**Programmable mini quadcopter for classrooms**

**Who and why**
- An education supplier hires out class sets to schools. Pupils aged 10 to 16 write a program and watch it fly indoors.
- Every set meets new beginners each week: bumps, hard landings, rough packing. Units go out again the next morning.

**What it must do**
- Fly from a phone, a remote control or the pupil's own program.
- Hold its place indoors without satellite signals.
- Take pictures straight ahead, at 1280 × 720 or better.
- Hover for 9 minutes on a charge, without a module.
- Carry a 10 g pupil's module.

**Size and mass**
- Fits a case compartment of 200 × 165 × 50 mm, ready to fly.
- At most 115 g ready to fly, without a module.

**Hard use**
- A flat wall met from any side at walking pace (1.5 m/s) must not reach the blades.
- A 10 N push on any rotor's mounting, in any direction, must not crack it.
- Dry classrooms and damp sports halls.

**Must fit**
- Modules: four M2 screws, 22.5 mm across by 25.6 mm along, and a 4-way JST PH plug giving 3.3 V and 100 mA.
- The schools' charging and data leads: USB Micro-B, plug bodies up to 10.6 × 8.5 mm. Full charge within 2 hours.

**Service**
- A teacher changes battery, guard or propeller without tools.
- Our workshop changes a motor, the camera or the electronics with hand tools and no soldering.

**Volume and cost**
- 3,000 a year.
- A middle-priced product. Cost matters, and above all that of the parts that pupils break.
- Processes and suppliers are open.

---

**What the brief comes down to**

I budget 100 g ready to fly, so 110 g with the module, or 27.5 g of lift per rotor. Every gram added returns as motor torque and lost flight time. The other cases are 10 N at a motor, about ten times the craft's weight, and a wall met at 1.5 m/s.

Positions run from a point on the ground under the middle of the rotors, nose toward −y.

**Four rotors in a 200 × 165 compartment**

The rotors stand 102 mm apart across and 70 mm along. With 65 mm propellers, 5 mm remains between front and rear discs. Rotors on a diagonal turn alike and neighbours turn oppositely, so that their torques cancel. That needs propellers of two hands.

| Choice | Taken | Alternative | Why it loses |
|---|---|---|---|
| Propeller | 65 mm, direct drive | 73 mm, the most that the length allows | Torque for the same lift grows with diameter: 1.91 × 73/65 = 2.15 mN m, over the motor's 2.0 |
| | | 55 mm | Hover with a module takes 20,100 × (65/55)² = 28,100 rpm, so about 3.4 V at the cell; at 3.5 V almost nothing is left to climb |
| Guard | 120° arc outside each rotor | Full rings | Rings 78 mm across overlap where front and rear rotors stand 70 mm apart. About 6 g more rail would also bring the rear pair to 2.06 mN m in hover with a module, over the present motors' 2.0 |
| Battery | In a bay inside the body, loaded from the tail | Under the floor | Only 7.6 mm lies below the floor and the cell is 9 thick, so the craft would land on a soft pouch |
| Structure | Moulded frame | Circuit board as frame | A broken arm would scrap the electronics |

**Torque, lift and minutes**

The motor is a bought brushed coreless type, 8.5 × 20 mm, giving 0.8 mN m/A at 0.33 ohm. I estimate that a propeller lifts 36 g at 23,000 rpm for 2.5 mN m.

- Hover with module: 2.5 × 27.5/36 = 1.91 mN m, against 2.0 lasting. The centre of mass lies about 0.9 mm behind the rotors' middle, which brings the rear pair to about 1.96. Nothing is left for a heavier module.
- Lift on a low cell: 23,000 rpm takes 3.1 A × 0.33 + 23,000/12,000 = 2.95 V at the motor. Losses in pack and driver make that about 3.5 V at the cell. Four rotors then lift 144 g, 1.3 times the loaded weight.
- On a fresh cell, full drive would reach about 3.1 mN m, just over the 3.0 peak. The flight software must therefore hold each motor to 3.7 A, which gives 2.96 mN m. That limit isn't in the model yet; the present one acts only at 4.5 A.
- Time: 3.7 V × 1.1 Ah = 4.07 Wh. At 24 W in hover that is 10 minutes.

The propeller is pressed on the 1 mm shaft. The shaft's tip meets the end of a 4.4 mm bore, which leaves 0.6 mm over the motor. There is no gearbox; the motor's bronze bushes carry the rotor.

**A frame that is arms, body and feet at once**

One PC-ABS moulding carries the tub, battery bay, arms and motor sleeves. Each arm is an upright web, 1.5 mm at its thinnest, on a 1.5 mm flange. The web resists lift and landing; the flange resists sideways knocks. At 10 N I estimate 14 MPa upward and 27 MPa sideways at the front root, against a yield near 50.

Each motor is pressed between five pointed ribs, 8.34 mm across for the 8.5 mm can. The crests yield, so moulding spread does not decide the grip. The plug on the motor's leads drops through a 6.4 mm hole in the seat's floor.

The front shoulders stop at z 19.5 and the rear ones at 20.8. The lower pair leaves room for the largest Micro-B plug body, which comes in over it on the left.

**A lid under the blades**

The blades sweep over the canopy's corners at about z 35.8. A flat lid at the canopy's top, 35.1, would leave 0.7 mm. Four scoops lower the corners to 30.2 and leave a waisted centre for the module's standoffs and the connector.

**Walls and blades**

The rail's outer face is 39 mm from the motor's axis and the blade tips are at 32.5. The four arcs together cover every direction for a flat wall. The gap inside the rail is about 4.2 mm.

**Sensing the room**

An optical flow sensor and a laser rangefinder look down through a 24 × 10.4 mm window ahead of the battery. A barometer sits under foam. The camera hangs in a notch at the board's front, behind the open bow.

**Pieces, materials and processes**

At 3,000 craft a year, moulds pay for the plastics. The guard's mould serves 12,000 pieces.

| Piece | Material | Process and what it asks |
|---|---|---|
| Frame | PC-ABS | Injection moulded; tub walls of 1.1 to 1.5 mm, cored bosses, one slide for the bay |
| Canopy | ABS | Injection moulded, polished; every opening along the pull |
| Guards, 4 | PC-ABS | Injection moulded; parts along the spokes |
| Propellers, 2 + 2 | PA6 | Injection moulded; parts at the blade edges |
| Battery cap | PC-ABS | Injection moulded; latches in one piece |
| Camera holder | ABS | Injection moulded; one slide for the pocket |
| Main board | FR4 | Four layers, reflowed; battery socket and switch soldered afterwards |
| Standoffs, 4 | Brass C360 | Turned, nickel-plated |
| Battery pad, barometer cover | Foam | Die cut |

Bought: motors, battery, camera, flow sensor, antenna, connectors, switch, silicone board dampers and thread-forming screws.

**Leads and supply**

Each motor's pair runs in a 3.2 mm channel under its arm. Nibs 1.9 mm apart hold the 2.2 mm wide pair. The leads rise through a floor slot to a plug on top of the board. The battery's XT30 plug faces the tail, beside the switch.

Each motor has one transistor, with a current limit at 4.5 A. That holds whatever a pupil's program does. The module's 3.3 V has its own limiter, so that a short does not reset the craft.

**Assembly and repair**

1. Stick in the antenna, press in the motors and lay their leads.
2. Screw the camera holder to the board, then the board to its posts on dampers. Press on the plugs from above.
3. Press the standoffs into the canopy and fit it with four screws.
4. Push on guards and propellers, slide in the battery, snap on the cap and plug in.

With the cap off, the cell stands 6.2 mm out of the tail to be gripped. Guards and propellers pull off upward, the propeller first. A propeller should need about 35 N and a motor about 75 N, so the motor stays behind. In the workshop a motor is unplugged and drawn by the 10.7 mm of can above its sleeve.

**Check against the brief**

The verdicts are for the model that follows, which does not have the guards, rotor places and motors called for below the table.

| Target | Verdict |
|---|---|
| 200 × 165 × 50 mm | Met: 180 × 148 × 41.3 |
| 115 g | Met by the budget, about 100 g; to be weighed |
| 10 g module | To be tested: the rear motors work at 98% of their lasting torque, and about 2 g over the budget would use up the rest |
| 9 minutes' hover | To be tested; 10 worked out |
| Phone, remote or program | Radio and processors provided; software to be tested |
| Holding place indoors | To be tested |
| Camera | Met: 1600 × 1200 |
| Wall at 1.5 m/s | Missed for a hit between spokes. 0.11 J within 4.2 mm averages 27 N, or about 86 MPa in the rail taken as a simply supported beam |
| 10 N at a rotor's mounting | To be tested; 27 MPa estimated |
| Damp halls | To be tested, above all the propeller's grip |
| Hard landings, rough packing | Not shown. Upside down, the propeller hubs at z 41.3 strike before the rail at 38.2; the loads in hubs, toes and arms are to be worked out, then drop-tested |
| Module interface | Fit met: M2 at 22.5 × 25.6, 4-way PH; 3.3 V and 100 mA to be measured on the first board |
| Micro-B, 2 hours | Socket and plug room met; about 1.5 hours at 0.87 A, to be tested |
| Changes without tools | Met for the battery's cell. Its cap opens by hand too, but the latches reach 1.5 × 1.1 × 0.85/8.05² = 2.2% strain at their stops, so their life is to be tested before release. The battery's plug, with some 5 mm to grip, to be tested by hand. Propeller, and the guard behind it, to be tested by hand: about 35 N to pull a propeller off, perhaps 70 N to push one on |
| Workshop repair | Met for camera and electronics; a new motor's grip between ribs already crushed is to be tested |
| 3,000 a year | Met by the chosen processes |
| Cost | Not costed; the craft, and above all its guards and propellers, must be priced before release |

Before release the slender rail must become stiffer and also stronger, since the less it gives the harder it is hit, and be tested at 1.5 m/s. A heavier one takes torque that the motors do not have, so stronger motors must come with it, and what they cost in mass and hover time must stay within 115 g and 9 minutes. A flat wall touched gently stays clear of the blades; a hard knock can bend the rail into them. Keeping pupils' fingers off the blades is missed too: they can still reach them from above and between the guards. Before release each guard must therefore enclose the blades against a pupil's finger, with front and rear rotors set further apart in the compartment's spare 17 mm, and guard and propeller must still change by hand within the same limits. The 4.07 Wh last 9 minutes at 27 W, which hover reaches at about 108 g, since power grows as mass to the power 1.5; closed rings alone add 6 g, so a larger cell may be needed. The motors' brushes wear, and hover with a module works them at their rating, so the workshop's spares box holds motors for both ways of turning.

design.py (build123d, millimetres) builds the pieces and their assembly, and ends with product, the parts list, where each made piece names the folder of its shop programs. Its other words: bodies: what moves as one, the first standing still; joins: how the copies of a body hold; joints: a tree, each at 0 in the pose drawn; holds_by: the pair that keeps a setting, or hand, or load; stops: copies that meet at the end of a range; cables: drawn only; order: each copy with the way it comes from, and how far; show: about six seconds of the product at work; yearly: how many are made in a year; spec: the ratings, loads, sizes and flows of such a product; drives: what moves each axis; tools: tool points with their payload; balances: it walks, flies, swims or balances; tolerances: datums, sizes and fits that matter, by piece. Part 1 of 2:

FILE: design.py
"""Classroom quadcopter. The nose points to -y, the craft's left is +x, the origin lies under the middle of the rotors."""

import functools
from math import cos, hypot, radians, sin, tan

from build123d import *


DRAFT, RIB_DRAFT, SHUT_OFF = 1, 0.6, 3
WALL, CANOPY_WALL = 1.2, 1.1
CRUSH_DEPTH, CRUSH_ANGLE, CRUSH_PRESS, CRUSH_CREST = 0.45, 40, 0.16, 0.02  # pointed ribs that grip motors and camera

# Rotor pattern: each arm points outward at its angle from the x axis
ROTOR_X, ROTOR_Y = 51, 35
FRONT_ARM, REAR_ARM = 48, 37
BLADE_ANGLE = 19

# Outline shared by tub and canopy
BODY_HALF, NOSE_Y, TAIL_Y, TAIL_R = 24.2, -27.5, 27.6, 3
RIM_Z = 26.8
CANOPY_SCREWS = [(17.4, -39.9), (21.2, 24.6)]

# Canopy
LEDGE_Z, TOP_Z, EDGE_R, FOOT_R, LEDGE_R = 30.2, 35.1, 2.4, 0.8, 0.4
SCOOP_X, SCOOP_Y, SCOOP_R, SCOOP_DRAFT, HUMP_CORNER_R = 57, 39, 45.4, 5, 4
VENT_Y, VENT_D, VENT_DEPTH = -21.2, 6, 2
RECESS_Y, RECESS_W, RECESS_L, RECESS_R, RECESS_Z = 19.3, 17.5, 8, 1.2, 29.3
LABEL_W, LABEL_L, LABEL_R, LABEL_DEPTH = 16.6, 8.4, 1.5, 0.1
MODULE_Y, MODULE_W, MODULE_L = -0.6, 22.5, 25.6
PEG_SIDE_Y, PEG_TAIL_X, PEG_T, PEG_DEPTH, PEG_DROP, PEG_PLAY = [-23, 9.8], 17.2, 1, 1.3, 1.5, 0.15  # ribs that centre the canopy in the tub

# Tub
KEEL_Z, BILGE_R, BOW_R, BOW_START = 7.6, 1.5, 19, -30.5
BOW_HALF, BOW_Y, BULKHEAD_Y, BULKHEAD_Z = 15, -32.3, -28.6, 12.3
WINDOW_Y, WINDOW_L, WINDOW_Z = [-11.6, 17.3], 8.8, 21.2  # on the left: the USB Micro-B socket, and the charging light
SENSOR_Y, SENSOR_WINDOW_W, SENSOR_WINDOW_L = -22.6, 24, 10.4
LEAD_X, LEAD_SLOT_W, LEAD_SLOT_L, LEAD_SLOT_Y = 20.2, 3.6, 7, [-1.4, 8.5]  # each motor's plug passes a floor slot of its own
POWER_X, POWER_NOTCH_W, POWER_NOTCH_Y, POWER_NOTCH_Z = -9.5, 11.4, 16.6, 18.9
SWITCH_X, SWITCH_NOTCH_W, SWITCH_NOTCH_Z = 3.5, 5, 21.4  # in the tail, between the rear propellers' discs
BOSS_D, BOSS_CORE, PILOT_Z = 4.6, 2.4, 20.6

# Arms: a web on a flat flange, from a hollow shoulder to the motor sleeve
DECK_Z, SHOULDER_R, SHOULDER_EDGE_R = 9.1, 3, 1
REAR_SHOULDER_Z, FRONT_SHOULDER_Z = 20.8, 19.5  # the front pair lies 1.3 lower, under the 10.6 x 8.5 overmould of a Micro-B plug
WEB, WEB_ROOT, WEB_BLEND_R, SHOULDER_RIB, SHOULDER_RIB_Y = 1.5, 32, 0.6, 0.9, -12.8
FRONT_WEB = [(0, 15.5), (6, 17.9), (10, 19), (17, 19.7), (25, 19.3), (WEB_ROOT, 19.2)]  # the crest: along the arm, and height
REAR_WEB = [(0, 18.5), (WEB_ROOT, 20.7)]
FRONT_SHOULDER = [(23.1, -25), (28.2, -23.8), (31.4, -17.5), (31.4, -9.2), (28.4, -5.4), (23.1, -1.8)]
REAR_SHOULDER = [(23.1, 4.9), (30.8, 14), (30.8, 20.8), (27, 23.8), (23.1, 24.1)]
SHOULDERS = [(FRONT_SHOULDER, FRONT_SHOULDER_Z), (REAR_SHOULDER, REAR_SHOULDER_Z)]
FRONT_FLANGE = [(-24.5, -10), (-14, -6), (0, -5), (0, 5), (-16, 4.2), (-34, 2.8)]  # both edges, along and across the arm
REAR_FLANGE = [(-31, -4.2), (-17, -4.7), (0, -5.5), (0, 5.5), (-14, 4.7), (-27, 5)]
CHANNEL_W, CHANNEL_Z, CHANNEL_RIB, CHANNEL_START, CHANNEL_END, NIB_D, NIBS = 3.2, 6, 1, 11.6, 26, 1.3, [13.5, 23]  # lead channel under the flange

# Motor sleeve; the craft stands on the toes
FOOT_Z, SLEEVE_Z = 2.1, 22.3
FOOT_D, SLEEVE_D = 11.7, 10.8
KEY_W, KEY_R = 1.3, 6.3
TOE_R, TOE_L, FRONT_TOE, REAR_TOE = 5.7, 1.8, 115, 100
SEAT_PLAY, SEAT_RIBS = 0.05, 5
SEAT_HOLE_D, SEAT_FUNNEL = 6.4, 0.4  # the motor's plug drops through, turned any way; the ledge backs can and end plug

# Motor, 8520 coreless
MOTOR_D, MOTOR_L, MOTOR_TOP, MOTOR_HOLE_D, MOTOR_HOLE_R = 8.5, 20, 33, 1.2, 3.1
SHAFT_D, SHAFT_OUT = 1, 5
SHELL_T, TUBE_D, TUBE_Z, BUSH_D, BUSH_L, MAGNET_D, MAGNET_L = 0.35, 2.6, 4.6, 2, 1.6, 6.2, 13
END_PLUG_T, COMMUTATOR_D, COMMUTATOR_Z, WINDING_D, WINDING_BORE, WINDING_Z, WINDING_L = 1.2, 1.9, 1.5, 7.5, 6.5, 3.3, 15
LEAD_D = 1.1  # 24 AWG
MOTOR_Z = MOTOR_TOP - MOTOR_L

# Guard: spokes and rail are cut from one bowl
COLLAR_D, COLLAR_Z, COLLAR_PRESS = 13, 16.5, 0.08
LUG_R, KEY_PLAY, WING_R, WING_T, WING_ANGLE = 7.6, 0.1, 9, 1.2, 135
EAR_GAP, EAR_T, EAR_PEG, EAR_PLAY = 2.3, 1.6, (5.95, 7.6), 0.2  # each ear's peg stands in a slot of the flange, so the collar cannot spread
CLIP_REACH, CLIP_T, CLIP_ROOT_Z, CLIP_BARB, CLIP_RAMP, CLIP_TIP_Z = 9.9, 1.15, 12.8, 0.55, 0.35, 5.6  # a clip of its own hooks under the flange
BOWL_R, BOWL_CENTRE, SPOKE_T = 30.6, (7.8, 41.1), 2.5
RAIL_IN, RAIL_OUT, RAIL_Z, RAIL_TOP = 36.8, 39, 34.5, 38.2
SPOKE_W, SPOKE_ANGLE, SPOKE_OFFSET = 2.9, 60, 1.3
RAIL_END_R, WINDOW_END_R, WINDOW_MID_R, KNEE_R, GUARD_EDGE_R = 6, 4.5, 1.8, 20, 0.5

# Propeller. Blade rows: radius, chord, forward shift, height over the hub's foot, pitch angle, thickness
PROP_Z, HUB_D, HUB_H, HUB_WAIST, DOME_Z, DIMPLE_D = 33.6, 4.6, 7.7, 2, 5, 1.4
SHAFT_PRESS, SHAFT_GRIP, BORE_BAND = 0.05, 2.5, (-0.04, 0.02)  # still tight in damp, warm nylon; off with some 35 N, half of what holds the motor in its sleeve
BLADE = [(1.2, 3, 0, 3.4, 36, 1.5), (3, 4, 0, 3.4, 34, 1.3), (5.5, 6, 0, 3.5, 31, 1.1), (9, 7.5, 0.2, 3.6, 28, 1), (12.5, 8, 0.4, 3.6, 26, 0.95),
         (16, 7.5, 0.7, 3.7, 25, 0.9), (21.5, 6, 1.2, 3.6, 24, 0.85), (27, 4.2, 1.3, 3.3, 23, 0.8), (30.5, 3.1, 1.1, 3.1, 22, 0.75), (32.5, 1.3, 0.4, 2.7, 22, 0.7)]
BLADE_LAND, CAMBER = 0.5, 0.04

# Main board on its dampers
BOARD_Z, BOARD_T, BOARD_HALF, BOARD_TAB, BOARD_FRONT, BOARD_REAR, BOARD_CORNER_R = 25.3, 1, 21, 22.3, -42, 25.9, 0.8
BOARD_WAIST, BOARD_HIP, BOARD_TAIL = 18.6, 21.8, (16.2, 21.7)
BOARD_POSTS = [(16.6, -28), (18.1, 18.2)]
POST_D, SPIGOT_D = 4.8, 3.3
DAMPER_D, DAMPER_NECK, DAMPER_FLANGE, DAMPER_SQUEEZE = 6, 4.2, 0.9, 0.2
BOARD_TOP = BOARD_Z + BOARD_T
POST_Z = BOARD_Z - DAMPER_FLANGE + DAMPER_SQUEEZE
SPIGOT_Z = BOARD_TOP + DAMPER_FLANGE - DAMPER_SQUEEZE
SOCKET_X, SOCKET_Y = 14.3, {-1: -0.2, 1: 7.3}
DF61_W, DF61_L, DF61_H, DF61_PITCH, DF61_PLUG_W, DF61_FLOOR = 6.8, 5.2, 2.4, 2.2, 5.2, 0.4  # Hirose DF61, 2 ways, without its lock
SWITCH_W, SWITCH_L, SWITCH_H, SWITCH_Y, SLIDER_W, SLIDER_L, SLIDER_TRAVEL = 8.6, 4.4, 4.7, 23.8, 2, 4, 2  # C&K OS102011MA1Q
XT30_W, XT30_H, XT30_L, XT30_PITCH, XT30_PIN, XT30_DEPTH, XT30_GRIP, XT30_Y = 10.2, 5.2, 9.1, 5, 2, 5.5, 6.5, 26.4  # AMASS XT30
PORT_W, PORT_L, PORT_H, PORT_EARS, PORT_PITCH = 10, 5, 6.6, 12, 2  # JST PH, 4 ways
FLOW_X, FLOW_W, FLOW_T, FLOW_LENS_D, FLOW_LENS_H, RANGER_X = 4.5, 6, 2.3, 5, 1.5, -5
BARO_X, BARO_Y, BARO_FOAM_D, BARO_FOAM_T = -1.5, -16.3, 6, 4
RADIO_X, RADIO_Y, RIBBON_MOUTH_Y = -12.5, -12, -29.8
AERIAL_Y, AERIAL_Z, AERIAL_W, AERIAL_L, AERIAL_T = -19, 14, 16, 6, 0.3

# Camera under the nose
CAMERA_Y, CAMERA_Z, HOLDER_W, HOLDER_L = -43.3, 22.4, 10.9, 7
SENSOR_W, SENSOR_T, BARREL_D, LENS_D, CAMERA_PLAY = 8.5, 3, 8.2, 7.2, 0.1
HOLDER_SCREW, HOLDER_BOSS_Z, RIBBON_NOTCH_W, RIBBON_NOTCH_L = (8.8, -38.6), 21.1, 7, 1.2

# Battery in its bay on the tub's floor, and the cap that shuts the bay at the tail
CELL_W, CELL_L, CELL_T, CELL_Y = 28, 50, 9, -16.2
BAY_Z, BAY_PLAY, BAY_SWELL, BAY_WALL, BAY_R = 9.1, 0.35, 0.7, 1, 1  # at the front stop; the bay widens toward the tail
BAY_WINDOW_W, BAY_WINDOW_L = 20, 19
CAP_W, CAP_H, CAP_WALL, CAP_R, CAP_Y, CAP_Z, CAP_NOTCH_W, CAP_NOTCH_DROP = 36, 12.7, 1.1, 2, 27.75, 13.45, 5, 3
LATCH_W, LATCH_SLOT, LATCH_ROOT, LATCH_REACH, LATCH_TIP, LATCH_BARB, LATCH_TRAVEL, LATCH_PLAY = 6, 1.2, 6.5, 1.55, 3.8, 0.6, 0.85, 0.1
PAD_W, PAD_L, PAD_T, PAD_R, PAD_X, PAD_SQUEEZE = 14, 7, 3, 1, 3, 0.8
CAP_DEPTH = CELL_Y + CELL_L + PAD_T - PAD_SQUEEZE - CAP_Y

# Standoff for the pupil's modules
STANDOFF_D, STANDOFF_H, STANDOFF_THREAD, STANDOFF_PITCH, STANDOFF_CHAMFER = 4, 2.4, 2, 0.4, 0.2
STANDOFF_SHANK, STANDOFF_GRIP, STANDOFF_PRESS, STANDOFF_BOSS_D = 3.2, 3.6, 0.05, 5.8

# Thread-forming screws: countersunk 2 x 8 for the canopy, washer head 1.7 x 5 inside
CSK_D, CSK_L, CSK_HEAD, CSK_PILOT, CSK_CLEAR = 2, 8, 4, 1.6, 2.3
PWA_D, PWA_L, PWA_HEAD, PWA_H, PWA_PILOT, PWA_CLEAR, PWA_BOSS_D = 1.7, 5, 4.8, 1.4, 1.35, 2, 4

ON_FLOOR = (Align.CENTER, Align.CENTER, Align.MIN)


def both_sides(points):
    return [(side * x, y) for x, y in points for side in (1, -1)]


def lean(height, angle=DRAFT):
    return height * tan(radians(angle))


def arm_place(side, end):
    """The motor's axis, with x outward along the arm. side: 1 left, -1 right; end: -1 front, 1 rear."""
    angle = REAR_ARM if end > 0 else -FRONT_ARM
    return Location((side * ROTOR_X, end * ROTOR_Y, 0), (0, 0, angle if side > 0 else 180 - angle))


# side, end, and way of turning seen from above (1 anticlockwise)
ROTORS = {"front left": (1, -1, 1), "front right": (-1, -1, -1), "rear right": (-1, 1, 1), "rear left": (1, 1, -1)}
ARMS = [arm_place(side, end) for side, end, _ in ROTORS.values()]
SOCKETS = [(side * SOCKET_X, SOCKET_Y[end]) for side, end, _ in ROTORS.values()]
STANDOFFS = both_sides([(MODULE_W / 2, MODULE_Y + way * MODULE_L / 2) for way in (-1, 1)])


def profile(points, plane=Plane.XZ):
    """A closed outline, ready to revolve or extrude."""
    with BuildSketch(plane) as outline:
        with BuildLine():
            Polyline(*points, close=True)
        make_face()
    return outline.sketch


def body_plan(z, inset=0):
    """The body from above: round nose, straight flanks, square tail."""
    half, tail = BODY_HALF - inset, TAIL_Y - inset
    with BuildSketch(Plane.XY.offset(z)) as plan:
        with BuildLine():
            FilletPolyline((half, NOSE_Y), (half, tail), (-half, tail), (-half, NOSE_Y), radius=TAIL_R - inset)
            ThreePointArc((-half, NOSE_Y), (0, NOSE_Y - half), (half, NOSE_Y))
        make_face()
    return plan.sketch


def turned(points):
    """A solid of revolution about z, from its (radius, z) outline."""
    with BuildPart() as solid:
        revolve(profile(points), Axis.Z)
    return solid.part


def pin(z0, z1, d, angle=RIB_DRAFT):
    """A drafted round post or hole: d across at z1, growing toward z0."""
    return turned([(0, z0), (d / 2 + lean(abs(z1 - z0), angle), z0), (d / 2, z1), (0, z1)])


def drafted(plan, height, angle):
    """A plan raised (or sunk) by a height, its sides leaning in."""
    with BuildPart() as prism:
        extrude(plan, amount=height, dir=(0, 0, 1))
        draft([face for face in prism.faces() if abs(face.normal_at().Z) < 0.5], Plane(plan.face().center(), z_dir=(0, 0, height)), angle)
    return prism.part


def block(width, length, z0, z1, radius=0, angle=DRAFT):
    """A drafted rib or pocket: width x length at z0, narrowing toward z1."""
    with BuildSketch(Plane.XY.offset(z0)) as plan:
        RectangleRounded(width, length, radius) if radius else Rectangle(width, length)
    return drafted(plan.sketch, z1 - z0, angle)


def crush_rib(z0, z1):
    """A rib whose narrow crest, on the z axis, yields before the wall behind it does. Its flanks have draft, its crest has none but a lead-in at z1."""
    land = CRUSH_CREST / 2 + lean(z1 - z0, RIB_DRAFT) / cos(radians(CRUSH_ANGLE / 2))
    half = land + lean(CRUSH_DEPTH, CRUSH_ANGLE / 2)
    with BuildPart() as rib:
        extrude(profile([(0, land), (0, -land), (CRUSH_DEPTH, -half), (CRUSH_DEPTH, half)], Plane.XY.offset(z0)), amount=z1 - z0, dir=(0, 0, 1))
        draft([face for face in rib.faces() if abs(face.normal_at().Y) > 0.5], Plane.XY.offset(z0), RIB_DRAFT)
        extrude(profile([(0, z1 - 1), (CRUSH_DEPTH - 0.1, z1), (0, z1)]), amount=half, both=True, mode=Mode.SUBTRACT)
    return rib.part


def creases(solid):
    """The edges where two faces meet at a corner."""
    normals = {}
    for face in solid.faces():
        for edge in face.edges():
            normals.setdefault(edge, []).append(face.normal_at(edge @ 0.5))
    return [edge for edge, pair in normals.items() if pair[0].dot(pair[-1]) < 0.8]


def ring(outside, inside, z0, z1):
    with BuildPart() as tube:
        revolve(profile([(inside / 2, z0), (outside / 2, z0), (outside / 2, z1), (inside / 2, z1)]), Axis.Z)
    return tube.part


# ---------------------------------------------------------------- frame
def keel_body(inset):
    """All that lies above the keel line, which sweeps up to the bow."""
    low, radius, top = KEEL_Z + inset, BOW_R - inset, KEEL_Z + BOW_R
    with BuildPart() as keel:
        with BuildSketch(Plane.YZ):
            with BuildLine():
                RadiusArc((BOW_START, low), (BOW_START - radius, top), radius)
                Polyline((BOW_START - radius, top), (BOW_START - radius, top + 5), (TAIL_Y + 5, top + 5), (TAIL_Y + 5, low), (BOW_START, low))
            make_face()
        extrude(amount=BODY_HALF + 5, both=True)
    return keel.part


@functools.cache
def tub_body(inset=0):
    """The tub as a solid; with an inset, the room inside it."""
    with BuildPart() as tub:
        if inset:
            add(drafted(body_plan(RIM_Z, inset), KEEL_Z - RIM_Z, RIB_DRAFT))
        else:
            add(drafted(body_plan(KEEL_Z - 1, -0.1), RIM_Z - KEEL_Z + 1, RIB_DRAFT))
        add(keel_body(inset), mode=Mode.INTERSECT)
        if not inset:
            fillet([edge for edge in tub.edges() if is_bilge(edge)], BILGE_R)
    return tub.part


def is_bilge(edge):
    """An edge between the tub's side and its bottom."""
    middle = edge @ 0.5
    across_floor = abs(middle.X) < 1 and middle.Y < 0
    upright = abs((edge % 0.5).Z) > 0.999
    return middle.Z < RIM_Z - 1 and not across_floor and not upright


def shoulder_body(points, z0, z1, inset=0):
    with BuildSketch(Plane.XY.offset(z0)) as plan:
        Polygon(*points, align=None)
        if inset:
            offset(amount=-inset, kind=Kind.INTERSECTION)
        fillet(plan.vertices().filter_by(lambda corner: corner.X > BODY_HALF + 1), SHOULDER_R - inset)
    with BuildPart() as shoulder:
        add(drafted(plan.sketch, z1 - z0, RIB_DRAFT))
        if not inset:
            fillet(shoulder.faces().sort_by(Axis.Z)[-1].edges().sort_by(Axis.X)[1:], SHOULDER_EDGE_R)
    return shoulder.part


def arm_body(flange, crest, toe_angle):
    """Flange, web, lead channel and motor sleeve of one arm, about the motor's axis."""
    foot, sleeve, hole = FOOT_D / 2, SLEEVE_D / 2, SEAT_HOLE_D / 2
    root = WEB / 2 + lean(REAR_SHOULDER_Z - DECK_Z, RIB_DRAFT)
    with BuildPart() as arm:
        # web, whose crest falls toward the sleeve
        extrude(profile([(-root, DECK_Z), (root, DECK_Z), (WEB / 2, REAR_SHOULDER_Z), (-WEB / 2, REAR_SHOULDER_Z)], Plane.YZ), amount=WEB_ROOT, dir=(-1, 0, 0))
        with BuildSketch(Plane.XZ):
            with BuildLine():
                line = Spline(*[(-along, z) for along, z in crest])
                Polyline(line @ 1, (-WEB_ROOT, RIM_Z), (0, RIM_Z), line @ 0)
            make_face()
        extrude(amount=WEB, both=True, mode=Mode.SUBTRACT)

        with BuildSketch(Plane.XY.offset(KEEL_Z)):
            with BuildLine():
                ThreePointArc(*flange[:3])
                Line(flange[2], flange[3])
                ThreePointArc(*flange[3:])
                Line(flange[5], flange[0])
            make_face()
        extrude(amount=DECK_Z - KEEL_Z)

        # two ribs make the channel, and their nibs pinch the 2.2 wide pair of leads to 1.9
        with Locations(*[(-(CHANNEL_START + CHANNEL_END) / 2, way * (CHANNEL_W + CHANNEL_RIB) / 2) for way in (1, -1)]):
            add(block(CHANNEL_END - CHANNEL_START, CHANNEL_RIB, KEEL_Z, CHANNEL_Z))
        with Locations(*[(-along, way * CHANNEL_W / 2) for along in NIBS for way in (1, -1)]):
            add(pin(KEEL_Z, CHANNEL_Z, NIB_D))

        # sleeve with four keys for the guard, and two toes under its foot
        revolve(profile([(0, FOOT_Z), (foot - lean(DECK_Z - FOOT_Z), FOOT_Z), (foot, DECK_Z), (sleeve, DECK_Z),
                         (sleeve - lean(SLEEVE_Z - DECK_Z, RIB_DRAFT), SLEEVE_Z), (0, SLEEVE_Z)]), Axis.Z)
        with PolarLocations(0, 2, angular_range=180):
            add(block(2 * KEY_R, KEY_W, DECK_Z, SLEEVE_Z, angle=RIB_DRAFT))
        with Locations(*[Rot(Z=way * toe_angle) * Pos(TOE_R) for way in (1, -1)]):
            add(block(TOE_L, KEY_W, DECK_Z, 0, angle=RIB_DRAFT))

        # the motor's seat and its crush ribs with their lead-in, the funnel in its floor, the hollow foot and its notch to the channel
        add(pin(SLEEVE_Z, MOTOR_Z, MOTOR_D + SEAT_PLAY), mode=Mode.SUBTRACT)
        with PolarLocations((MOTOR_D - CRUSH_PRESS) / 2, SEAT_RIBS, start_angle=180):
            add(crush_rib(MOTOR_Z, SLEEVE_Z))
        add(pin(FOOT_Z, MOTOR_Z - WALL, MOTOR_D - 0.2, DRAFT), mode=Mode.SUBTRACT)
        add(turned([(0, MOTOR_Z), (hole + SEAT_FUNNEL, MOTOR_Z), (hole, MOTOR_Z - WALL / 2), (hole + lean(WALL / 2, SHUT_OFF), MOTOR_Z - WALL), (0, MOTOR_Z - WALL)]), mode=Mode.SUBTRACT)
        with Locations((-foot, 0)):
            add(block(4, CHANNEL_W + 0.2, FOOT_Z, KEEL_Z), mode=Mode.SUBTRACT)

        # a slot on each side of the web takes the guard's peg and clip
        with BuildSketch(Plane.XY.offset(KEEL_Z)):
            with Locations(*[(-(EAR_PEG[0] + CLIP_REACH) / 2, way * (EAR_GAP + EAR_T + EAR_PLAY / 2) / 2) for way in (1, -1)]):
                Rectangle(CLIP_REACH - EAR_PEG[0] + 0.1, EAR_T + 1.5 * EAR_PLAY)
        extrude(amount=DECK_Z - KEEL_Z, mode=Mode.SUBTRACT)
    return arm.part


def is_web_root(edge):
    """An upright edge where a left arm's web meets its shoulder."""
    middle = edge @ 0.5
    across = min(abs((arm_place(1, end).inverse() * Pos(middle)).position.Y) for end in (-1, 1))
    return across < WEB and BODY_HALF < middle.X < ROTOR_X - FOOT_D and middle.Z > DECK_Z and abs((edge % 0.5).Z) > 0.99


def bay_room(end):
    """The battery's room, from its front stop back to y = end."""
    with BuildPart() as room:
        with BuildSketch(Plane.XZ.offset(-CELL_Y)):
            with Locations((0, BAY_Z + (CELL_T + BAY_SWELL) / 2)):
                RectangleRounded(CELL_W + 2 * BAY_PLAY, CELL_T + BAY_SWELL, BAY_R)
        extrude(amount=CELL_Y - end, taper=-RIB_DRAFT)
    return room.part


def bay_body():
    """The bay as a solid: front stop, sides and roof follow its room."""
    front, back, floor = CELL_Y - BAY_WALL - 0.1, TAIL_Y - WALL / 2, KEEL_Z + WALL / 2
    half, roof, grow = CELL_W / 2 + BAY_PLAY + BAY_WALL + 0.1, BAY_Z + CELL_T + BAY_SWELL + BAY_WALL, lean(back - CELL_Y, RIB_DRAFT)
    with BuildSketch(Plane.XY.offset(floor)) as plan:
        Polygon((half, front), (half + grow, back), (-half - grow, back), (-half, front), align=None)
        fillet(plan.vertices().group_by(Axis.Y)[0], BAY_R)
    with BuildPart() as bay:
        add(drafted(plan.sketch, roof + grow - floor, RIB_DRAFT))
        extrude(profile([(front, roof), (back, roof + grow), (back, RIM_Z), (front, RIM_Z)], Plane.YZ), amount=CELL_W, both=True, mode=Mode.SUBTRACT)
    return bay.part


def latch_slots(end):
    """The two slots in the tail that take the cap's latches, out to y = end. Their inner edges stop the latches."""
    inner, outer = CAP_W / 2 - CAP_WALL - LATCH_TRAVEL, CAP_W / 2 + LATCH_PLAY
    with BuildPart() as slots:
        with BuildSketch(Plane.XZ.offset(LATCH_REACH - CAP_Y)):
            with Locations(*both_sides([((inner + outer) / 2, CAP_Z)])):
                Rectangle(outer - inner, LATCH_W + 3 * LATCH_PLAY)
        extrude(amount=CAP_Y - LATCH_REACH - end)
    return slots.part


@functools.cache
def make_frame():
    floor = KEEL_Z + WALL
    with BuildPart() as frame:
        # left arms, blended into their hollow shoulders, mirrored to the right
        with Locations(arm_place(1, -1)):
            add(arm_body(FRONT_FLANGE, FRONT_WEB, FRONT_TOE))
        with Locations(arm_place(1, 1)):
            add(arm_body(REAR_FLANGE, REAR_WEB, REAR_TOE))
        for shoulder, top in SHOULDERS:
            add(shoulder_body(shoulder, KEEL_Z, top))
        fillet([edge for edge in frame.edges() if is_web_root(edge)], WEB_BLEND_R)
        for shoulder, top in SHOULDERS:
            add(shoulder_body(shoulder, CHANNEL_Z, top - WALL, WALL), mode=Mode.SUBTRACT)

        # a rib carries the front web on through its shoulder to the tub
        span = max(x for x, _ in FRONT_SHOULDER) - BODY_HALF
        with Locations((BODY_HALF + (span - WALL) / 2, SHOULDER_RIB_Y)):
            add(block(span, SHOULDER_RIB + 0.2, FRONT_SHOULDER_Z - WALL, KEEL_Z, angle=RIB_DRAFT))
        mirror(about=Plane.YZ)

        add(tub_body())
        add(tub_body(WALL), mode=Mode.SUBTRACT)

        # screw bosses, board posts, and the bulkhead between the front posts
        with BuildPart():
            with Locations(*both_sides(CANOPY_SCREWS[:1])):
                add(pin(KEEL_Z, RIM_Z, BOSS_D))
            with Locations((0, BULKHEAD_Y)):
                add(block(2 * BOARD_POSTS[0][0], WALL, KEEL_Z, BULKHEAD_Z))
            add(tub_body(WALL / 2), mode=Mode.INTERSECT)
        with Locations(*both_sides(CANOPY_SCREWS[1:])):
            add(pin(floor, RIM_Z, BOSS_D))

        # the battery's bay, tied to the rear posts, with a window in its roof
        add(bay_body())
        with Locations((0, BOARD_POSTS[1][1])):
            add(block(2 * BOARD_POSTS[1][0], POST_D - 0.4, floor, BAY_Z + CELL_T, angle=RIB_DRAFT))
        add(bay_room(CAP_Y), mode=Mode.SUBTRACT)
        add(latch_slots(CAP_Y), mode=Mode.SUBTRACT)
        add(block(BAY_WINDOW_W, BAY_WINDOW_L, RIM_Z, BAY_Z + CELL_T, 3), mode=Mode.SUBTRACT)

        with Locations(*both_sides(BOARD_POSTS)):
            add(pin(floor, POST_Z, POST_D))
            add(pin(POST_Z, SPIGOT_Z, SPIGOT_D - 0.1))
            add(pin(SPIGOT_Z, PILOT_Z, PWA_PILOT), mode=Mode.SUBTRACT)
        with Locations(*both_sides(CANOPY_SCREWS)):
            add(pin(RIM_Z, PILOT_Z, CSK_PILOT - 0.05), mode=Mode.SUBTRACT)
        with Locations(*both_sides(CANOPY_SCREWS + BOARD_POSTS)):
            add(pin(KEEL_Z, PILOT_Z - WALL, BOSS_CORE), mode=Mode.SUBTRACT)

        # open bow and side windows
        with Locations((0, BOW_Y - 12)):
            add(block(2 * BOW_HALF + 0.2, 24, RIM_Z, KEEL_Z - 1, 2, SHUT_OFF), mode=Mode.SUBTRACT)
        with Locations(*both_sides([(BODY_HALF, y) for y in WINDOW_Y])):
            add(block(4, WINDOW_L, RIM_Z, WINDOW_Z), mode=Mode.SUBTRACT)

        # tail: notches for the battery plug and the switch's slider
        with Locations((POWER_X, TAIL_Y)):
            add(block(POWER_NOTCH_W, 2 * (TAIL_Y - POWER_NOTCH_Y), RIM_Z, POWER_NOTCH_Z), mode=Mode.SUBTRACT)
        with Locations((SWITCH_X, TAIL_Y)):
            add(block(SWITCH_NOTCH_W, 4, RIM_Z, SWITCH_NOTCH_Z), mode=Mode.SUBTRACT)

        # floor: sensor window, and a slot for each motor's leads
        with BuildSketch(Plane.XY.offset(floor)):
            with Locations((0, SENSOR_Y)):
                RectangleRounded(SENSOR_WINDOW_W, SENSOR_WINDOW_L, 3)
            with Locations(*both_sides([(LEAD_X, y) for y in LEAD_SLOT_Y])):
                RectangleRounded(LEAD_SLOT_W, LEAD_SLOT_L, 1)
        extrude(amount=-WALL, mode=Mode.SUBTRACT)
    return frame.part


# ---------------------------------------------------------------- canopy
def scoop_body(end, inset):
    """What is cut from above a left ledge. The rear scoop turns round the corner of the raised centre."""
    with BuildSketch(Plane.XY.offset(LEDGE_Z - inset)) as plan:
        with Locations(Location((SCOOP_X, end * SCOOP_Y))):
            Circle(SCOOP_R + inset)
        if end > 0:
            Polygon((5, TAIL_Y + 1 - inset), (20, TAIL_Y - 2 - inset), (20, TAIL_Y + 10), (5, TAIL_Y + 10), align=None)
            fillet(plan.vertices().sort_by_distance((SCOOP_X - SCOOP_R + 2, TAIL_Y - 1))[0], HUMP_CORNER_R - inset)
    with BuildPart() as scoop:
        add(drafted(plan.sketch, TOP_Z - LEDGE_Z + 1, -SCOOP_DRAFT))
        fillet([edge for edge in scoop.faces().sort_by(Axis.Z)[0].edges() if abs((edge @ 0.5).Y - TAIL_Y - 5) > 4 or end < 0], FOOT_R + inset)
    return scoop.part


@functools.cache
def canopy_body(inset=0):
    """The canopy as a solid; with an inset, the room inside it. Four round scoops leave the raised, waisted centre."""
    with BuildPart() as body:
        add(drafted(body_plan(RIM_Z, inset), TOP_Z - inset - RIM_Z, DRAFT))
        for end in (-1, 1):
            scoop = scoop_body(end, inset)
            add(scoop, mode=Mode.SUBTRACT)
            mirror(scoop, about=Plane.YZ, mode=Mode.SUBTRACT)
        fillet(body.faces().sort_by(Axis.Z)[-1].edges(), EDGE_R - inset)
        if not inset:
            fillet([edge for edge in creases(body.part) if abs((edge @ 0.5).Z - LEDGE_Z) < 0.001], LEDGE_R)
    return body.part


def canopy_openings(grow=0):
    """Vent, connector recess, standoff seats and countersinks: all that passes through the canopy."""
    seat, head, clear = (STANDOFF_SHANK - STANDOFF_PRESS) / 2 + grow, CSK_HEAD / 2 + 0.1 + grow, CSK_CLEAR / 2 + grow
    with BuildPart() as openings:
        with Locations((0, VENT_Y)):
            add(pin(TOP_Z, TOP_Z - VENT_DEPTH, VENT_D + 2 * grow, DRAFT))
        with Locations((0, RECESS_Y)):
            add(block(RECESS_W + 2 * grow, RECESS_L + 2 * grow, TOP_Z, RECESS_Z, RECESS_R + grow))
        with Locations(*STANDOFFS):
            add(turned([(0, TOP_Z), (seat + 0.2, TOP_Z), (seat, TOP_Z - 0.3), (seat, TOP_Z - STANDOFF_GRIP), (0, TOP_Z - STANDOFF_GRIP)]))
        with Locations(*both_sides(CANOPY_SCREWS)):
            add(turned([(0, LEDGE_Z), (head, LEDGE_Z), (clear, LEDGE_Z - head + clear), (clear, RIM_Z), (0, RIM_Z)]))
    return openings.part


def canopy_peg():
    """A rib inside the rim that drops into the tub, with a lead-in. The wall's inner face is x = 0."""
    drop, face = RIM_Z - PEG_DROP, -PEG_PLAY
    side = [(face - 0.4, drop), (face, drop + 0.8), (face, RIM_Z), (WALL / 2, RIM_Z), (WALL / 2, LEDGE_Z - WALL / 2), (-PEG_DEPTH - 0.1, LEDGE_Z - WALL / 2), (-PEG_DEPTH, drop)]
    with BuildPart() as peg:
        extrude(profile(side), amount=PEG_T, both=True)
        add(block(4 * PEG_DEPTH, PEG_T + 0.1, LEDGE_Z, drop), mode=Mode.INTERSECT)
    return peg.part


@functools.cache
def make_canopy():
    with BuildPart() as canopy:
        add(canopy_body())
        add(canopy_body(CANOPY_WALL), mode=Mode.SUBTRACT)

        # collars round the openings, and bosses for standoffs and screws
        with BuildPart():
            with Locations((0, VENT_Y)):
                add(pin(TOP_Z, TOP_Z - VENT_DEPTH, VENT_D + 2.2, DRAFT))
            with Locations((0, RECESS_Y)):
                add(block(RECESS_W + 2.2, RECESS_L + 2.2, TOP_Z, RECESS_Z, RECESS_R + 1.1))
            with Locations(*STANDOFFS):
                add(pin(TOP_Z, TOP_Z - STANDOFF_GRIP, STANDOFF_BOSS_D, DRAFT))
            with Locations(*both_sides(CANOPY_SCREWS)):
                add(pin(LEDGE_Z, RIM_Z, BOSS_D, DRAFT))
            add(canopy_body(CANOPY_WALL / 3), mode=Mode.INTERSECT)
        with Locations(*[Location((side * (BODY_HALF - WALL), y), 90 - 90 * side) for y in PEG_SIDE_Y for side in (1, -1)],
                       *[Location((side * PEG_TAIL_X, TAIL_Y - WALL), 90) for side in (1, -1)]):
            add(canopy_peg())

        add(canopy_openings(), mode=Mode.SUBTRACT)
        add(block(LABEL_W, LABEL_L, TOP_Z, TOP_Z - LABEL_DEPTH, LABEL_R), mode=Mode.SUBTRACT)
    return canopy.part


# ---------------------------------------------------------------- guard
@functools.cache
def bowl_body(way, shift=0):
    """All that lies within the guard's outer (way 1) or inner (way -1) face, which shift moves into the wall."""
    (r0, z0), radius = BOWL_CENTRE, BOWL_R + way * (SPOKE_T / 2 - shift)
    rail = (RAIL_OUT if way > 0 else RAIL_IN) - way * shift
    knee = (rail - lean(RAIL_TOP - RAIL_Z, 3), RAIL_Z + way * 0.5)
    with BuildPart() as bowl:
        with BuildSketch(Plane.XZ) as section:
            with BuildLine():
                ThreePointArc((r0, z0 - radius), (r0 + radius * sin(radians(45)), z0 - radius * cos(radians(45))), knee)
                Polyline(knee, (rail + lean(1, 3), RAIL_TOP + 1), (0, RAIL_TOP + 1), (0, z0 - radius), (r0, z0 - radius))
            make_face()
            fillet(section.vertices().sort_by_distance(knee)[0], KNEE_R - way * shift)
        revolve(axis=Axis.Z)
    return bowl.part.rotate(Axis.Z, 180)


def beside_spoke(angle, across, way, top, radius, tilt):
    """All that lies to one side (way 1: left) of a spoke's face and under a height, with that corner rounded. The face leans by tilt for draft."""
    low, mid, far = DECK_Z - 2, (DECK_Z + RAIL_Z) / 2, way * 2 * RAIL_OUT
    corner = (across + lean(top - mid, tilt), top)
    with BuildPart() as side:
        with BuildSketch(Plane.YZ.rotated((0, 0, angle))) as outline:
            Polygon(*[(across - lean(mid - low, tilt), low), (far, low), (far, top), corner][::way], align=None)
            fillet(outline.vertices().sort_by_distance(corner)[0], radius)
        extrude(amount=RAIL_OUT + 5, both=True)
    return side.part


@functools.cache
def guard_windows(grow=0):
    """The two openings between the spokes, with round corners under the rail."""
    with BuildPart() as windows:
        add(beside_spoke(0, SPOKE_W / 2 - grow, 1, RAIL_Z + grow, WINDOW_MID_R + grow, RIB_DRAFT))
        add(beside_spoke(SPOKE_ANGLE, grow - SPOKE_OFFSET - SPOKE_W / 2, -1, RAIL_Z + grow, WINDOW_END_R + grow, -RIB_DRAFT), mode=Mode.INTERSECT)
        mirror(about=Plane.XZ)
    return windows.part


def guard_sector():
    """The slice of the bowl that the guard takes, rounded over at both ends of the rail."""
    half = beside_spoke(SPOKE_ANGLE, SPOKE_W / 2 - SPOKE_OFFSET, -1, RAIL_TOP, RAIL_END_R, -RIB_DRAFT)
    with BuildPart() as sector:
        add(half)
        mirror(half, about=Plane.XZ, mode=Mode.INTERSECT)
    return sector.part


def collar_room(grow=0):
    """The collar's taper bore with its lead-in, three grooves for the sleeve's keys, and the gap for the arm's web."""
    bore = (SLEEVE_D - COLLAR_PRESS) / 2 + grow
    with BuildPart() as room:
        add(turned([(0, DECK_Z), (bore + 0.3, DECK_Z), (bore - lean(0.6, RIB_DRAFT), DECK_Z + 0.6), (bore - lean(COLLAR_Z - DECK_Z, RIB_DRAFT), COLLAR_Z), (0, COLLAR_Z)]))
        with PolarLocations(0, 2, angular_range=180):
            add(block(2 * (KEY_R + KEY_PLAY + grow), KEY_W + 2 * (KEY_PLAY + grow), DECK_Z, COLLAR_Z, angle=RIB_DRAFT))
        with Locations((-CLIP_REACH, 0)):
            add(block(CLIP_REACH + 1.2, EAR_GAP + 2 * grow, DECK_Z, COLLAR_Z, angle=RIB_DRAFT))
    return room.part


def clip_slit():
    """The slit between an ear and its clip, seen from the side, from its mouth upward."""
    ear, clip = -EAR_PEG[1], CLIP_T - CLIP_REACH
    return [(clip, DECK_Z), (clip + lean(CLIP_ROOT_Z - DECK_Z, 2 * DRAFT), CLIP_ROOT_Z), (ear - lean(CLIP_ROOT_Z - DECK_Z, RIB_DRAFT), CLIP_ROOT_Z), (ear, DECK_Z)]


def guard_ear():
    """One ear beside the web, with its peg and clip. The barb's catch is a ramp, so the guard pulls straight off with some 20 N."""
    (near, far), back, crest, peg = EAR_PEG, -CLIP_REACH, -CLIP_REACH - CLIP_BARB, KEEL_Z + 0.1
    side = [(-SLEEVE_D / 2 + 1, DECK_Z), (-SLEEVE_D / 2 + 1, COLLAR_Z), (back + lean(COLLAR_Z - KEEL_Z, RIB_DRAFT), COLLAR_Z), (back, KEEL_Z),
            (crest, KEEL_Z - CLIP_RAMP), (crest + 0.05, KEEL_Z - CLIP_RAMP - 0.3), (back + 0.3, CLIP_TIP_Z), (back + CLIP_T - 0.1, CLIP_TIP_Z), *clip_slit(),
            (0.05 - far, peg), (-near - 0.3, peg), (-near, peg + 0.4), (-near, DECK_Z)]
    inner, outer = EAR_GAP / 2, EAR_GAP / 2 + EAR_T
    end = [(inner + 0.2, CLIP_TIP_Z), (outer - 0.4, CLIP_TIP_Z), (outer - 0.25, peg), (outer - 0.02, peg + 0.4), (outer, DECK_Z), (outer - lean(COLLAR_Z - DECK_Z, SHUT_OFF), COLLAR_Z),
           (inner - lean(COLLAR_Z - DECK_Z, RIB_DRAFT), COLLAR_Z), (inner, DECK_Z)]
    with BuildPart() as ear:
        extrude(profile(side), amount=COLLAR_D, both=True)
        extrude(profile(end, Plane.YZ), amount=2 * CLIP_REACH, both=True, mode=Mode.INTERSECT)
    return ear.part


@functools.cache
def make_guard():
    with BuildPart() as guard:
        add(bowl_body(1))
        add(bowl_body(-1), mode=Mode.SUBTRACT)
        add(guard_sector(), mode=Mode.INTERSECT)
        add(guard_windows(), mode=Mode.SUBTRACT)
        Cylinder(COLLAR_D / 2 - 0.5, RAIL_Z, align=ON_FLOOR, mode=Mode.SUBTRACT)
        fillet([edge for edge in creases(guard.part) if hypot((edge @ 0.5).X, (edge @ 0.5).Y) > COLLAR_D / 2 - 0.4], GUARD_EDGE_R)

        # collar, with lugs over the grooves, two wings to pull it by, and two ears beside the web
        add(pin(DECK_Z, COLLAR_Z, COLLAR_D))
        with PolarLocations(LUG_R - 1.5, 3, start_angle=-90, angular_range=270):
            add(block(3, KEY_W + 2.7, DECK_Z, COLLAR_Z, 0.8))
        with Locations(*[Rot(Z=way * WING_ANGLE) * Pos(WING_R - 2) for way in (1, -1)]):
            add(block(4, WING_T, DECK_Z, COLLAR_Z, 0.4))
        ear = guard_ear()
        add(ear)
        mirror(ear, about=Plane.XZ)
        add(collar_room(), mode=Mode.SUBTRACT)
    return guard.part


# ---------------------------------------------------------------- propellers
def mean_line(row):
    """Trailing edge, middle and leading edge of a blade's section."""
    _, chord, shift, height, pitch, _ = row
    across, up = chord / 2 * cos(radians(pitch)), chord / 2 * sin(radians(pitch))
    return Vector(shift - across, height - up), Vector(shift, height + CAMBER * chord), Vector(shift + across, height + up)


@functools.cache
def make_propeller_ccw():
    hub = HUB_D / 2
    with BuildPart() as propeller:
        for row in BLADE:
            tail, middle, nose = mean_line(row)
            land, half = Vector(0, BLADE_LAND / 2), Vector(0, row[5] / 2 / cos(radians(row[4])))
            with BuildSketch(Plane.YZ.offset(row[0])):
                with BuildLine():
                    Spline(tail + land, middle + half, nose + land)
                    Line(nose + land, nose - land)
                    Spline(nose - land, middle - half, tail - land)
                    Line(tail - land, tail + land)
                make_face()
        blade = loft()
        add(blade, rotation=(0, 0, 180))

        # domed hub with its dimple
        with BuildSketch(Plane.YZ):
            with BuildLine():
                Polyline((0, HUB_H), (0, 0), (hub - 0.25, 0), (hub, HUB_WAIST), (hub - lean(DOME_Z - HUB_WAIST), DOME_Z))
                ThreePointArc((hub - lean(DOME_Z - HUB_WAIST), DOME_Z), (hub - 0.35, HUB_H - 1.2), (hub / 2, HUB_H))
                Line((hub / 2, HUB_H), (0, HUB_H))
            make_face()
        revolve(axis=Axis.Z)
        add(pin(HUB_H, HUB_H - 1.8, DIMPLE_D, 3), mode=Mode.SUBTRACT)

        # blind bore for the 1 mm motor shaft: a long lead-in, then the grip; the shaft's tip sets the gap over the motor
        bore, depth = (SHAFT_D - SHAFT_PRESS) / 2, MOTOR_TOP + SHAFT_OUT - PROP_Z
        add(turned([(0, 0), (bore + 0.3, 0), (bore + 0.08, 0.4), (bore, depth - SHAFT_GRIP), (bore, depth), (0, depth)]), mode=Mode.SUBTRACT)
    return propeller.part


def make_propeller_cw():
    # two rotors take the other hand, since four of one hand could not cancel their torque
    with BuildPart() as propeller:
        mirror(make_propeller_ccw(), about=Plane.XZ)
    return propeller.part


# ---------------------------------------------------------------- battery cap, camera holder, small made pieces
def cap_body(inset=0):
    """The cap as a solid, its rim on z = 0 and its roof toward -y; with an inset, the room inside it."""
    with BuildPart() as body:
        add(block(CAP_W - 2 * inset, CAP_H - 2 * inset, 0, CAP_DEPTH + CAP_WALL - inset, CAP_R + 0.4 - inset, SHUT_OFF))
        fillet(body.faces().sort_by(Axis.Z)[-1].edges(), CAP_R - 0.5 - inset)
    return body.part


def cap_openings():
    """The slits that free the two latches, and the notch for the battery's leads."""
    with BuildPart() as openings:
        with Locations(*both_sides([(CAP_W / 2, way * (LATCH_W + LATCH_SLOT) / 2) for way in (1, -1)])):
            add(block(4 * CAP_WALL, LATCH_SLOT, 0, LATCH_ROOT, angle=RIB_DRAFT))
        with Locations((POWER_X, CAP_NOTCH_DROP - CAP_H)):
            add(block(CAP_NOTCH_W, 2 * CAP_H, 0, CAP_DEPTH + 2 * CAP_WALL, 1.5))
    return openings.part


@functools.cache
def make_battery_cap():
    # covers the battery's end; its sides are two latches, pinched to let go, and the battery then stands out to be gripped
    outer, inner = CAP_W / 2, CAP_W / 2 - CAP_WALL
    tongue = [(inner, 0), (outer, 0), (outer, -LATCH_REACH), (outer + LATCH_BARB, -LATCH_REACH), (outer + LATCH_BARB - 0.02, -LATCH_REACH - 0.3),
              (outer - 0.3, -LATCH_TIP), (inner + 0.1, -LATCH_TIP)]
    with BuildPart() as cap:
        add(cap_body())
        add(cap_body(CAP_WALL), mode=Mode.SUBTRACT)
        add(cap_openings(), mode=Mode.SUBTRACT)
        with BuildPart():
            latch = extrude(profile(tongue), amount=LATCH_W, both=True)
            mirror(latch, about=Plane.YZ)
            add(block(2 * CAP_W, LATCH_W, 0, -LATCH_TIP), mode=Mode.INTERSECT)
    return cap.part


def camera_room(reach=0):
    """The camera's pocket, which runs on behind the holder by reach, and the lens hole."""
    side, back = SENSOR_W + 2 * CAMERA_PLAY, CAMERA_Y + HOLDER_L
    with BuildPart() as room:
        with BuildSketch(Plane.XZ.offset(-CAMERA_Y - WALL)):
            with Locations((0, CAMERA_Z)):
                Rectangle(side, side)
        extrude(amount=CAMERA_Y + WALL - back - reach, taper=-RIB_DRAFT)
        with BuildSketch(Plane.XZ.offset(-CAMERA_Y - WALL)):
            with Locations((0, CAMERA_Z)):
                Circle(LENS_D / 2 + CAMERA_PLAY)
        extrude(amount=WALL)
    return room.part


@functools.cache
def make_camera_holder():
    """Hangs in the board's front notch, whose edge backs the camera."""
    with BuildPart() as holder:
        with Locations((0, CAMERA_Y + HOLDER_L / 2)):
            add(block(HOLDER_W + 0.1, HOLDER_L, BOARD_Z, CAMERA_Z - HOLDER_W / 2, 0.6, RIB_DRAFT))
            add(block(HOLDER_W + 0.1, HOLDER_L, BOARD_Z, CAMERA_Z + HOLDER_W / 2, 0.6, RIB_DRAFT))
        with Locations((0, HOLDER_SCREW[1])):  # ears
            add(block(2 * HOLDER_SCREW[0], WALL + 0.2, BOARD_Z, HOLDER_BOSS_Z + 0.5))
        with Locations(*both_sides([HOLDER_SCREW])):
            add(pin(BOARD_Z, HOLDER_BOSS_Z, PWA_BOSS_D, DRAFT))
            add(pin(BOARD_Z, HOLDER_BOSS_Z, PWA_PILOT), mode=Mode.SUBTRACT)
        add(camera_room(), mode=Mode.SUBTRACT)
        with Locations((0, CAMERA_Y + HOLDER_L)):  # the ribbon's neck leaves through the roof
            add(block(RIBBON_NOTCH_W, 2 * RIBBON_NOTCH_L, CAMERA_Z + HOLDER_W / 2, CAMERA_Z + SENSOR_W / 2), mode=Mode.SUBTRACT)
        with Locations(Pos(0, CAMERA_Y, CAMERA_Z) * Rot(X=-90)):  # ribs that keep the camera from rattling
            with PolarLocations((SENSOR_W - CRUSH_PRESS) / 2, 4):
                add(crush_rib(WALL, HOLDER_L - RIBBON_NOTCH_L))
    return holder.part


def make_standoff():
    """M2 through, with a knurled head; the knurled shank is pressed into the canopy up to the head."""
    # both knurls are drawn smooth at their mean diameters; the shank's is 3.4 over its crests in a 3.15 seat
    head, shank, bore, edge = STANDOFF_D / 2, STANDOFF_SHANK / 2, STANDOFF_THREAD / 2, STANDOFF_CHAMFER
    with BuildPart() as standoff:
        revolve(profile([(bore, -STANDOFF_GRIP), (shank - edge, -STANDOFF_GRIP), (shank, edge - STANDOFF_GRIP), (shank, 0), (head, 0),
                         (head, STANDOFF_H - edge), (head - edge, STANDOFF_H), (bore, STANDOFF_H)]), Axis.Z)
    return standoff.part


def make_battery_pad():
    with BuildPart() as pad:
        with BuildSketch():
            RectangleRounded(PAD_W, PAD_L, PAD_R)
        extrude(amount=PAD_T)
    return pad.part


def make_barometer_foam():
    with BuildPart() as foam:
        Cylinder(BARO_FOAM_D / 2, BARO_FOAM_T, align=ON_FLOOR)
    return foam.part


# ---------------------------------------------------------------- main board
def board_outline():
    """Corners of the board, anticlockwise: a notch for the camera, a waist that lets the motors' plugs by, and a tab on the left for the USB socket."""
    notch, stop, usb = HOLDER_W / 2 + 0.4, CAMERA_Y + HOLDER_L + 0.2, WINDOW_Y[0]
    fore, aft = SOCKET_Y[-1] - DF61_W / 2, SOCKET_Y[1] + DF61_W / 2
    nose = [(notch, stop), (notch, BOARD_FRONT), (13, BOARD_FRONT), (13, -37), (BOARD_HALF, -32)]
    tab = [(BOARD_HALF, usb - 7), (BOARD_TAB, usb - 6), (BOARD_TAB, fore)]
    tail = [(BOARD_WAIST, fore), (BOARD_WAIST, aft), (BOARD_HIP, aft + 1), (BOARD_HIP, BOARD_TAIL[1]), BOARD_TAIL, (BOARD_TAIL[0], BOARD_REAR)]
    return nose + tab + tail + [(-x, y) for x, y in (nose + [(BOARD_HALF, fore)] + tail)[::-1]]


def make_main_board():
    with BuildPart() as board:
        with BuildSketch() as plan:
            Polygon(*board_outline(), align=None)
            fillet(plan.vertices(), BOARD_CORNER_R)
            with Locations(*both_sides(BOARD_POSTS)):
                Circle(DAMPER_NECK / 2, mode=Mode.SUBTRACT)
            with Locations(*both_sides([HOLDER_SCREW])):
                Circle(PWA_CLEAR / 2, mode=Mode.SUBTRACT)
        extrude(amount=BOARD_T)
    return board.part

# ---------------------------------------------------------------- bought: the motor's parts, from the can's foot
def make_motor_shell():
    """The steel can, with the tube that carries magnet and bushes."""
    can, top = MOTOR_D / 2, MOTOR_L
    with BuildPart() as shell:
        revolve(profile([(can - SHELL_T, 0), (can, 0), (can, top), (BUSH_D / 2, top), (BUSH_D / 2, TUBE_Z), (TUBE_D / 2, TUBE_Z),
                         (TUBE_D / 2, top - 0.6), (can - SHELL_T, top - 0.6)]), Axis.Z)
        fillet(shell.edges().filter_by(GeomType.CIRCLE).group_by(Axis.Z)[-1].sort_by(SortBy.RADIUS)[-1], 0.3)
        with Locations((0, 0, top)):
            with PolarLocations(MOTOR_HOLE_R, 4, start_angle=45):
                Hole(MOTOR_HOLE_D / 2, 0.3)
    return shell.part


def make_motor_magnet():
    return ring(MAGNET_D, TUBE_D, TUBE_Z, TUBE_Z + MAGNET_L)


def make_motor_bush():
    return ring(BUSH_D, SHAFT_D + 0.04, 0, BUSH_L)


def make_motor_end_plug():
    """Shuts the can, takes the shaft's tail and holds the two brushes."""
    with BuildPart() as plug:
        Cylinder(MOTOR_D / 2 - SHELL_T, END_PLUG_T, align=ON_FLOOR)
        with PolarLocations(0, 2):
            with Locations((2.4, COMMUTATOR_D / 2 + 0.3, END_PLUG_T)):
                Box(1, 1, 1.6, align=ON_FLOOR)
            with Locations((0.7, COMMUTATOR_D / 2 + 0.09, COMMUTATOR_Z + 0.3)):
                Box(3, 0.15, 0.8, align=ON_FLOOR)
    return plug.part


def make_motor_rotor():
    """Shaft, commutator, and the disc that carries the winding."""
    shaft, tip = SHAFT_D / 2, MOTOR_L + SHAFT_OUT
    with BuildPart() as rotor:
        revolve(profile([(0, END_PLUG_T + 0.03), (shaft, END_PLUG_T + 0.03), (shaft, COMMUTATOR_Z), (COMMUTATOR_D / 2, COMMUTATOR_Z), (COMMUTATOR_D / 2, WINDING_Z),
                         (WINDING_BORE / 2, WINDING_Z), (WINDING_BORE / 2, TUBE_Z - 0.4), (BUSH_D / 2, TUBE_Z - 0.4), (BUSH_D / 2, TUBE_Z - 0.1),
                         (shaft, TUBE_Z - 0.1), (shaft, tip - 0.1), (shaft - 0.1, tip), (0, tip)]), Axis.Z)
    return rotor.part


def make_motor_winding():
    return ring(WINDING_D, WINDING_BORE, WINDING_Z, WINDING_Z + WINDING_L)


# ---------------------------------------------------------------- bought: electrics
def make_battery():
    with BuildPart() as cell:
        Box(CELL_W, CELL_L, CELL_T, align=(Align.CENTER, Align.MIN, Align.MIN))
        fillet(cell.edges().filter_by(Axis.Y), 2)
        fillet(cell.faces().sort_by(Axis.Y)[0].edges(), 1)
    return cell.part


def make_camera():
    """OV2640 module, looking toward -z from the lens's face at z = 0."""
    length = HOLDER_L - 0.1
    with BuildPart() as camera:
        add(turned([(0, 0.6), (1.4, 0.8), (LENS_D / 2 - 1, 0.1), (LENS_D / 2, 0.1), (LENS_D / 2, WALL), (BARREL_D / 2, WALL), (BARREL_D / 2, length - SENSOR_T), (0, length - SENSOR_T)]))
        with Locations((0, 0, length - SENSOR_T)):
            Box(SENSOR_W, SENSOR_W, SENSOR_T, align=ON_FLOOR)
    return camera.part


def make_flow_sensor():
    with BuildPart() as sensor:
        Box(FLOW_W, FLOW_W, FLOW_T, align=ON_FLOOR)
        add(turned([(0, FLOW_T), (FLOW_LENS_D / 2, FLOW_T), (FLOW_LENS_D / 2 - 0.5, FLOW_T + FLOW_LENS_H), (1, FLOW_T + FLOW_LENS_H), (0, FLOW_T + FLOW_LENS_H - 0.4)]))
    return sensor.part


def make_aerial():
    with BuildPart() as aerial:
        with BuildSketch():
            RectangleRounded(AERIAL_W, AERIAL_L, 1)
        extrude(amount=AERIAL_T)
    return aerial.part


def make_expansion_socket():
    """JST PH top entry, 4 ways, with its soldered ears."""
    with BuildPart() as socket:
        Box(PORT_W, PORT_L, PORT_H, align=ON_FLOOR)
        Box(PORT_EARS, PORT_L - 1, PORT_H - 1.5, align=ON_FLOOR)
        with Locations((0, 0, 2)):
            Box(PORT_W - 1.1, PORT_L - 1.2, PORT_H, align=ON_FLOOR, mode=Mode.SUBTRACT)
            with Locations((0, -PORT_L / 2, 1)):
                Box(3 * PORT_PITCH - 1, 2, PORT_H, align=ON_FLOOR, mode=Mode.SUBTRACT)
            with GridLocations(PORT_PITCH, 1, 4, 1):
                Box(0.5, 0.5, 3.5, align=ON_FLOOR)
    return socket.part


def motor_blades(press=0):
    """The header's two upright contacts."""
    with BuildPart() as blades:
        with Locations((-0.5, -DF61_PITCH / 2, DF61_FLOOR), (-0.5, DF61_PITCH / 2, DF61_FLOOR)):
            Box(1.6 - press, 0.4 - press, 1.4, align=ON_FLOOR)
    return blades.part


def make_motor_socket():
    """Hirose DF61 header, 2 ways, mated from above; it is open toward +x only, where the leads leave."""
    with BuildPart() as socket:
        Box(DF61_L, DF61_W, DF61_H - 0.2, align=ON_FLOOR)
        with Locations((0.7, 0, DF61_FLOOR)):
            Box(DF61_L, DF61_PLUG_W + 0.1, DF61_H, align=ON_FLOOR, mode=Mode.SUBTRACT)
        add(motor_blades())
    return socket.part


def make_motor_plug():
    """Hirose DF61 housing with two contacts, placed like its socket."""
    with BuildPart() as plug:
        with Locations((0.4, 0, DF61_FLOOR)):
            Box(DF61_L - 0.7, DF61_PLUG_W, DF61_H - DF61_FLOOR, align=ON_FLOOR)
        add(motor_blades(0.04), mode=Mode.SUBTRACT)
    return plug.part


def make_switch_case():
    """Right-angle slide switch, open toward +y."""
    # its three pins and two anchor lugs, which pass through the board, are left off
    with BuildPart() as case:
        Box(SWITCH_W, SWITCH_L, SWITCH_H, align=ON_FLOOR)
        with Locations((0, 0, SWITCH_H / 2)):
            Box(2 * SLIDER_W + SLIDER_TRAVEL, SWITCH_L - 1, SLIDER_W + 1.1, mode=Mode.SUBTRACT)
            with Locations((0, SWITCH_L / 2)):
                Box(SLIDER_W + SLIDER_TRAVEL + 0.2, 2, SLIDER_W + 0.2, mode=Mode.SUBTRACT)
    return case.part


def make_switch_slider():
    """Placed like its case when it stands in the middle of its travel."""
    with BuildPart() as slider:
        with Locations((0, 0, SWITCH_H / 2)):
            Box(2 * SLIDER_W, SWITCH_L - 1.1, SLIDER_W + 1)
            Box(SLIDER_W, SWITCH_L / 2 + SLIDER_L, SLIDER_W, align=(Align.CENTER, Align.MIN, Align.CENTER))
    return slider.part


def xt30_face(z, inset):
    """The XT30's keyed outline: one end is round."""
    with BuildSketch(Plane.XY.offset(z)) as face:
        Rectangle(XT30_W - 2 * inset, XT30_H - 2 * inset)
        fillet(face.vertices().group_by(Axis.X)[0], 2.2 - inset)
    return face.sketch


def make_battery_socket():
    """XT30PW male, its mouth at z = 0 and facing +z."""
    # its two solder tails and two anchor pins, which pass through the board, are left off
    with BuildPart() as socket:
        extrude(xt30_face(0, 0), amount=-XT30_L)
        extrude(xt30_face(0, 0.6), amount=-XT30_DEPTH, mode=Mode.SUBTRACT)
        with Locations((0, 0, -XT30_DEPTH)):
            with GridLocations(XT30_PITCH, 1, 2, 1):
                Cylinder(XT30_PIN / 2, XT30_DEPTH - 1, align=ON_FLOOR)
    return socket.part


def make_battery_plug():
    """XT30U female, placed like its socket."""
    with BuildPart() as plug:
        extrude(xt30_face(0, 0), amount=XT30_GRIP)
        extrude(xt30_face(0, 0.7), amount=0.2 - XT30_DEPTH)
        with Locations((0, 0, -XT30_DEPTH)):
            with GridLocations(XT30_PITCH, 1, 2, 1):
                Cylinder(XT30_PIN / 2 - 0.02, XT30_DEPTH, align=ON_FLOOR, mode=Mode.SUBTRACT)
    return plug.part


# ---------------------------------------------------------------- bought: fastenings
def cross_recess(z, width):
    with BuildPart() as recess:
        for turn in (0, 90):
            extrude(profile([(-width / 2, z), (-0.3, z - 0.9), (0.3, z - 0.9), (width / 2, z)], Plane.XZ.rotated((0, 0, turn))), amount=0.22, both=True)
    return recess.part


def make_canopy_screw():
    shank, head = CSK_D / 2, CSK_HEAD / 2
    with BuildPart() as screw:
        revolve(profile([(0, 0), (head, 0), (head, -0.1), (shank, shank - head - 0.1), (shank, 0.8 - CSK_L), (shank / 2, -CSK_L), (0, -CSK_L)]), Axis.Z)
        add(cross_recess(0, 2.2), mode=Mode.SUBTRACT)
    return screw.part
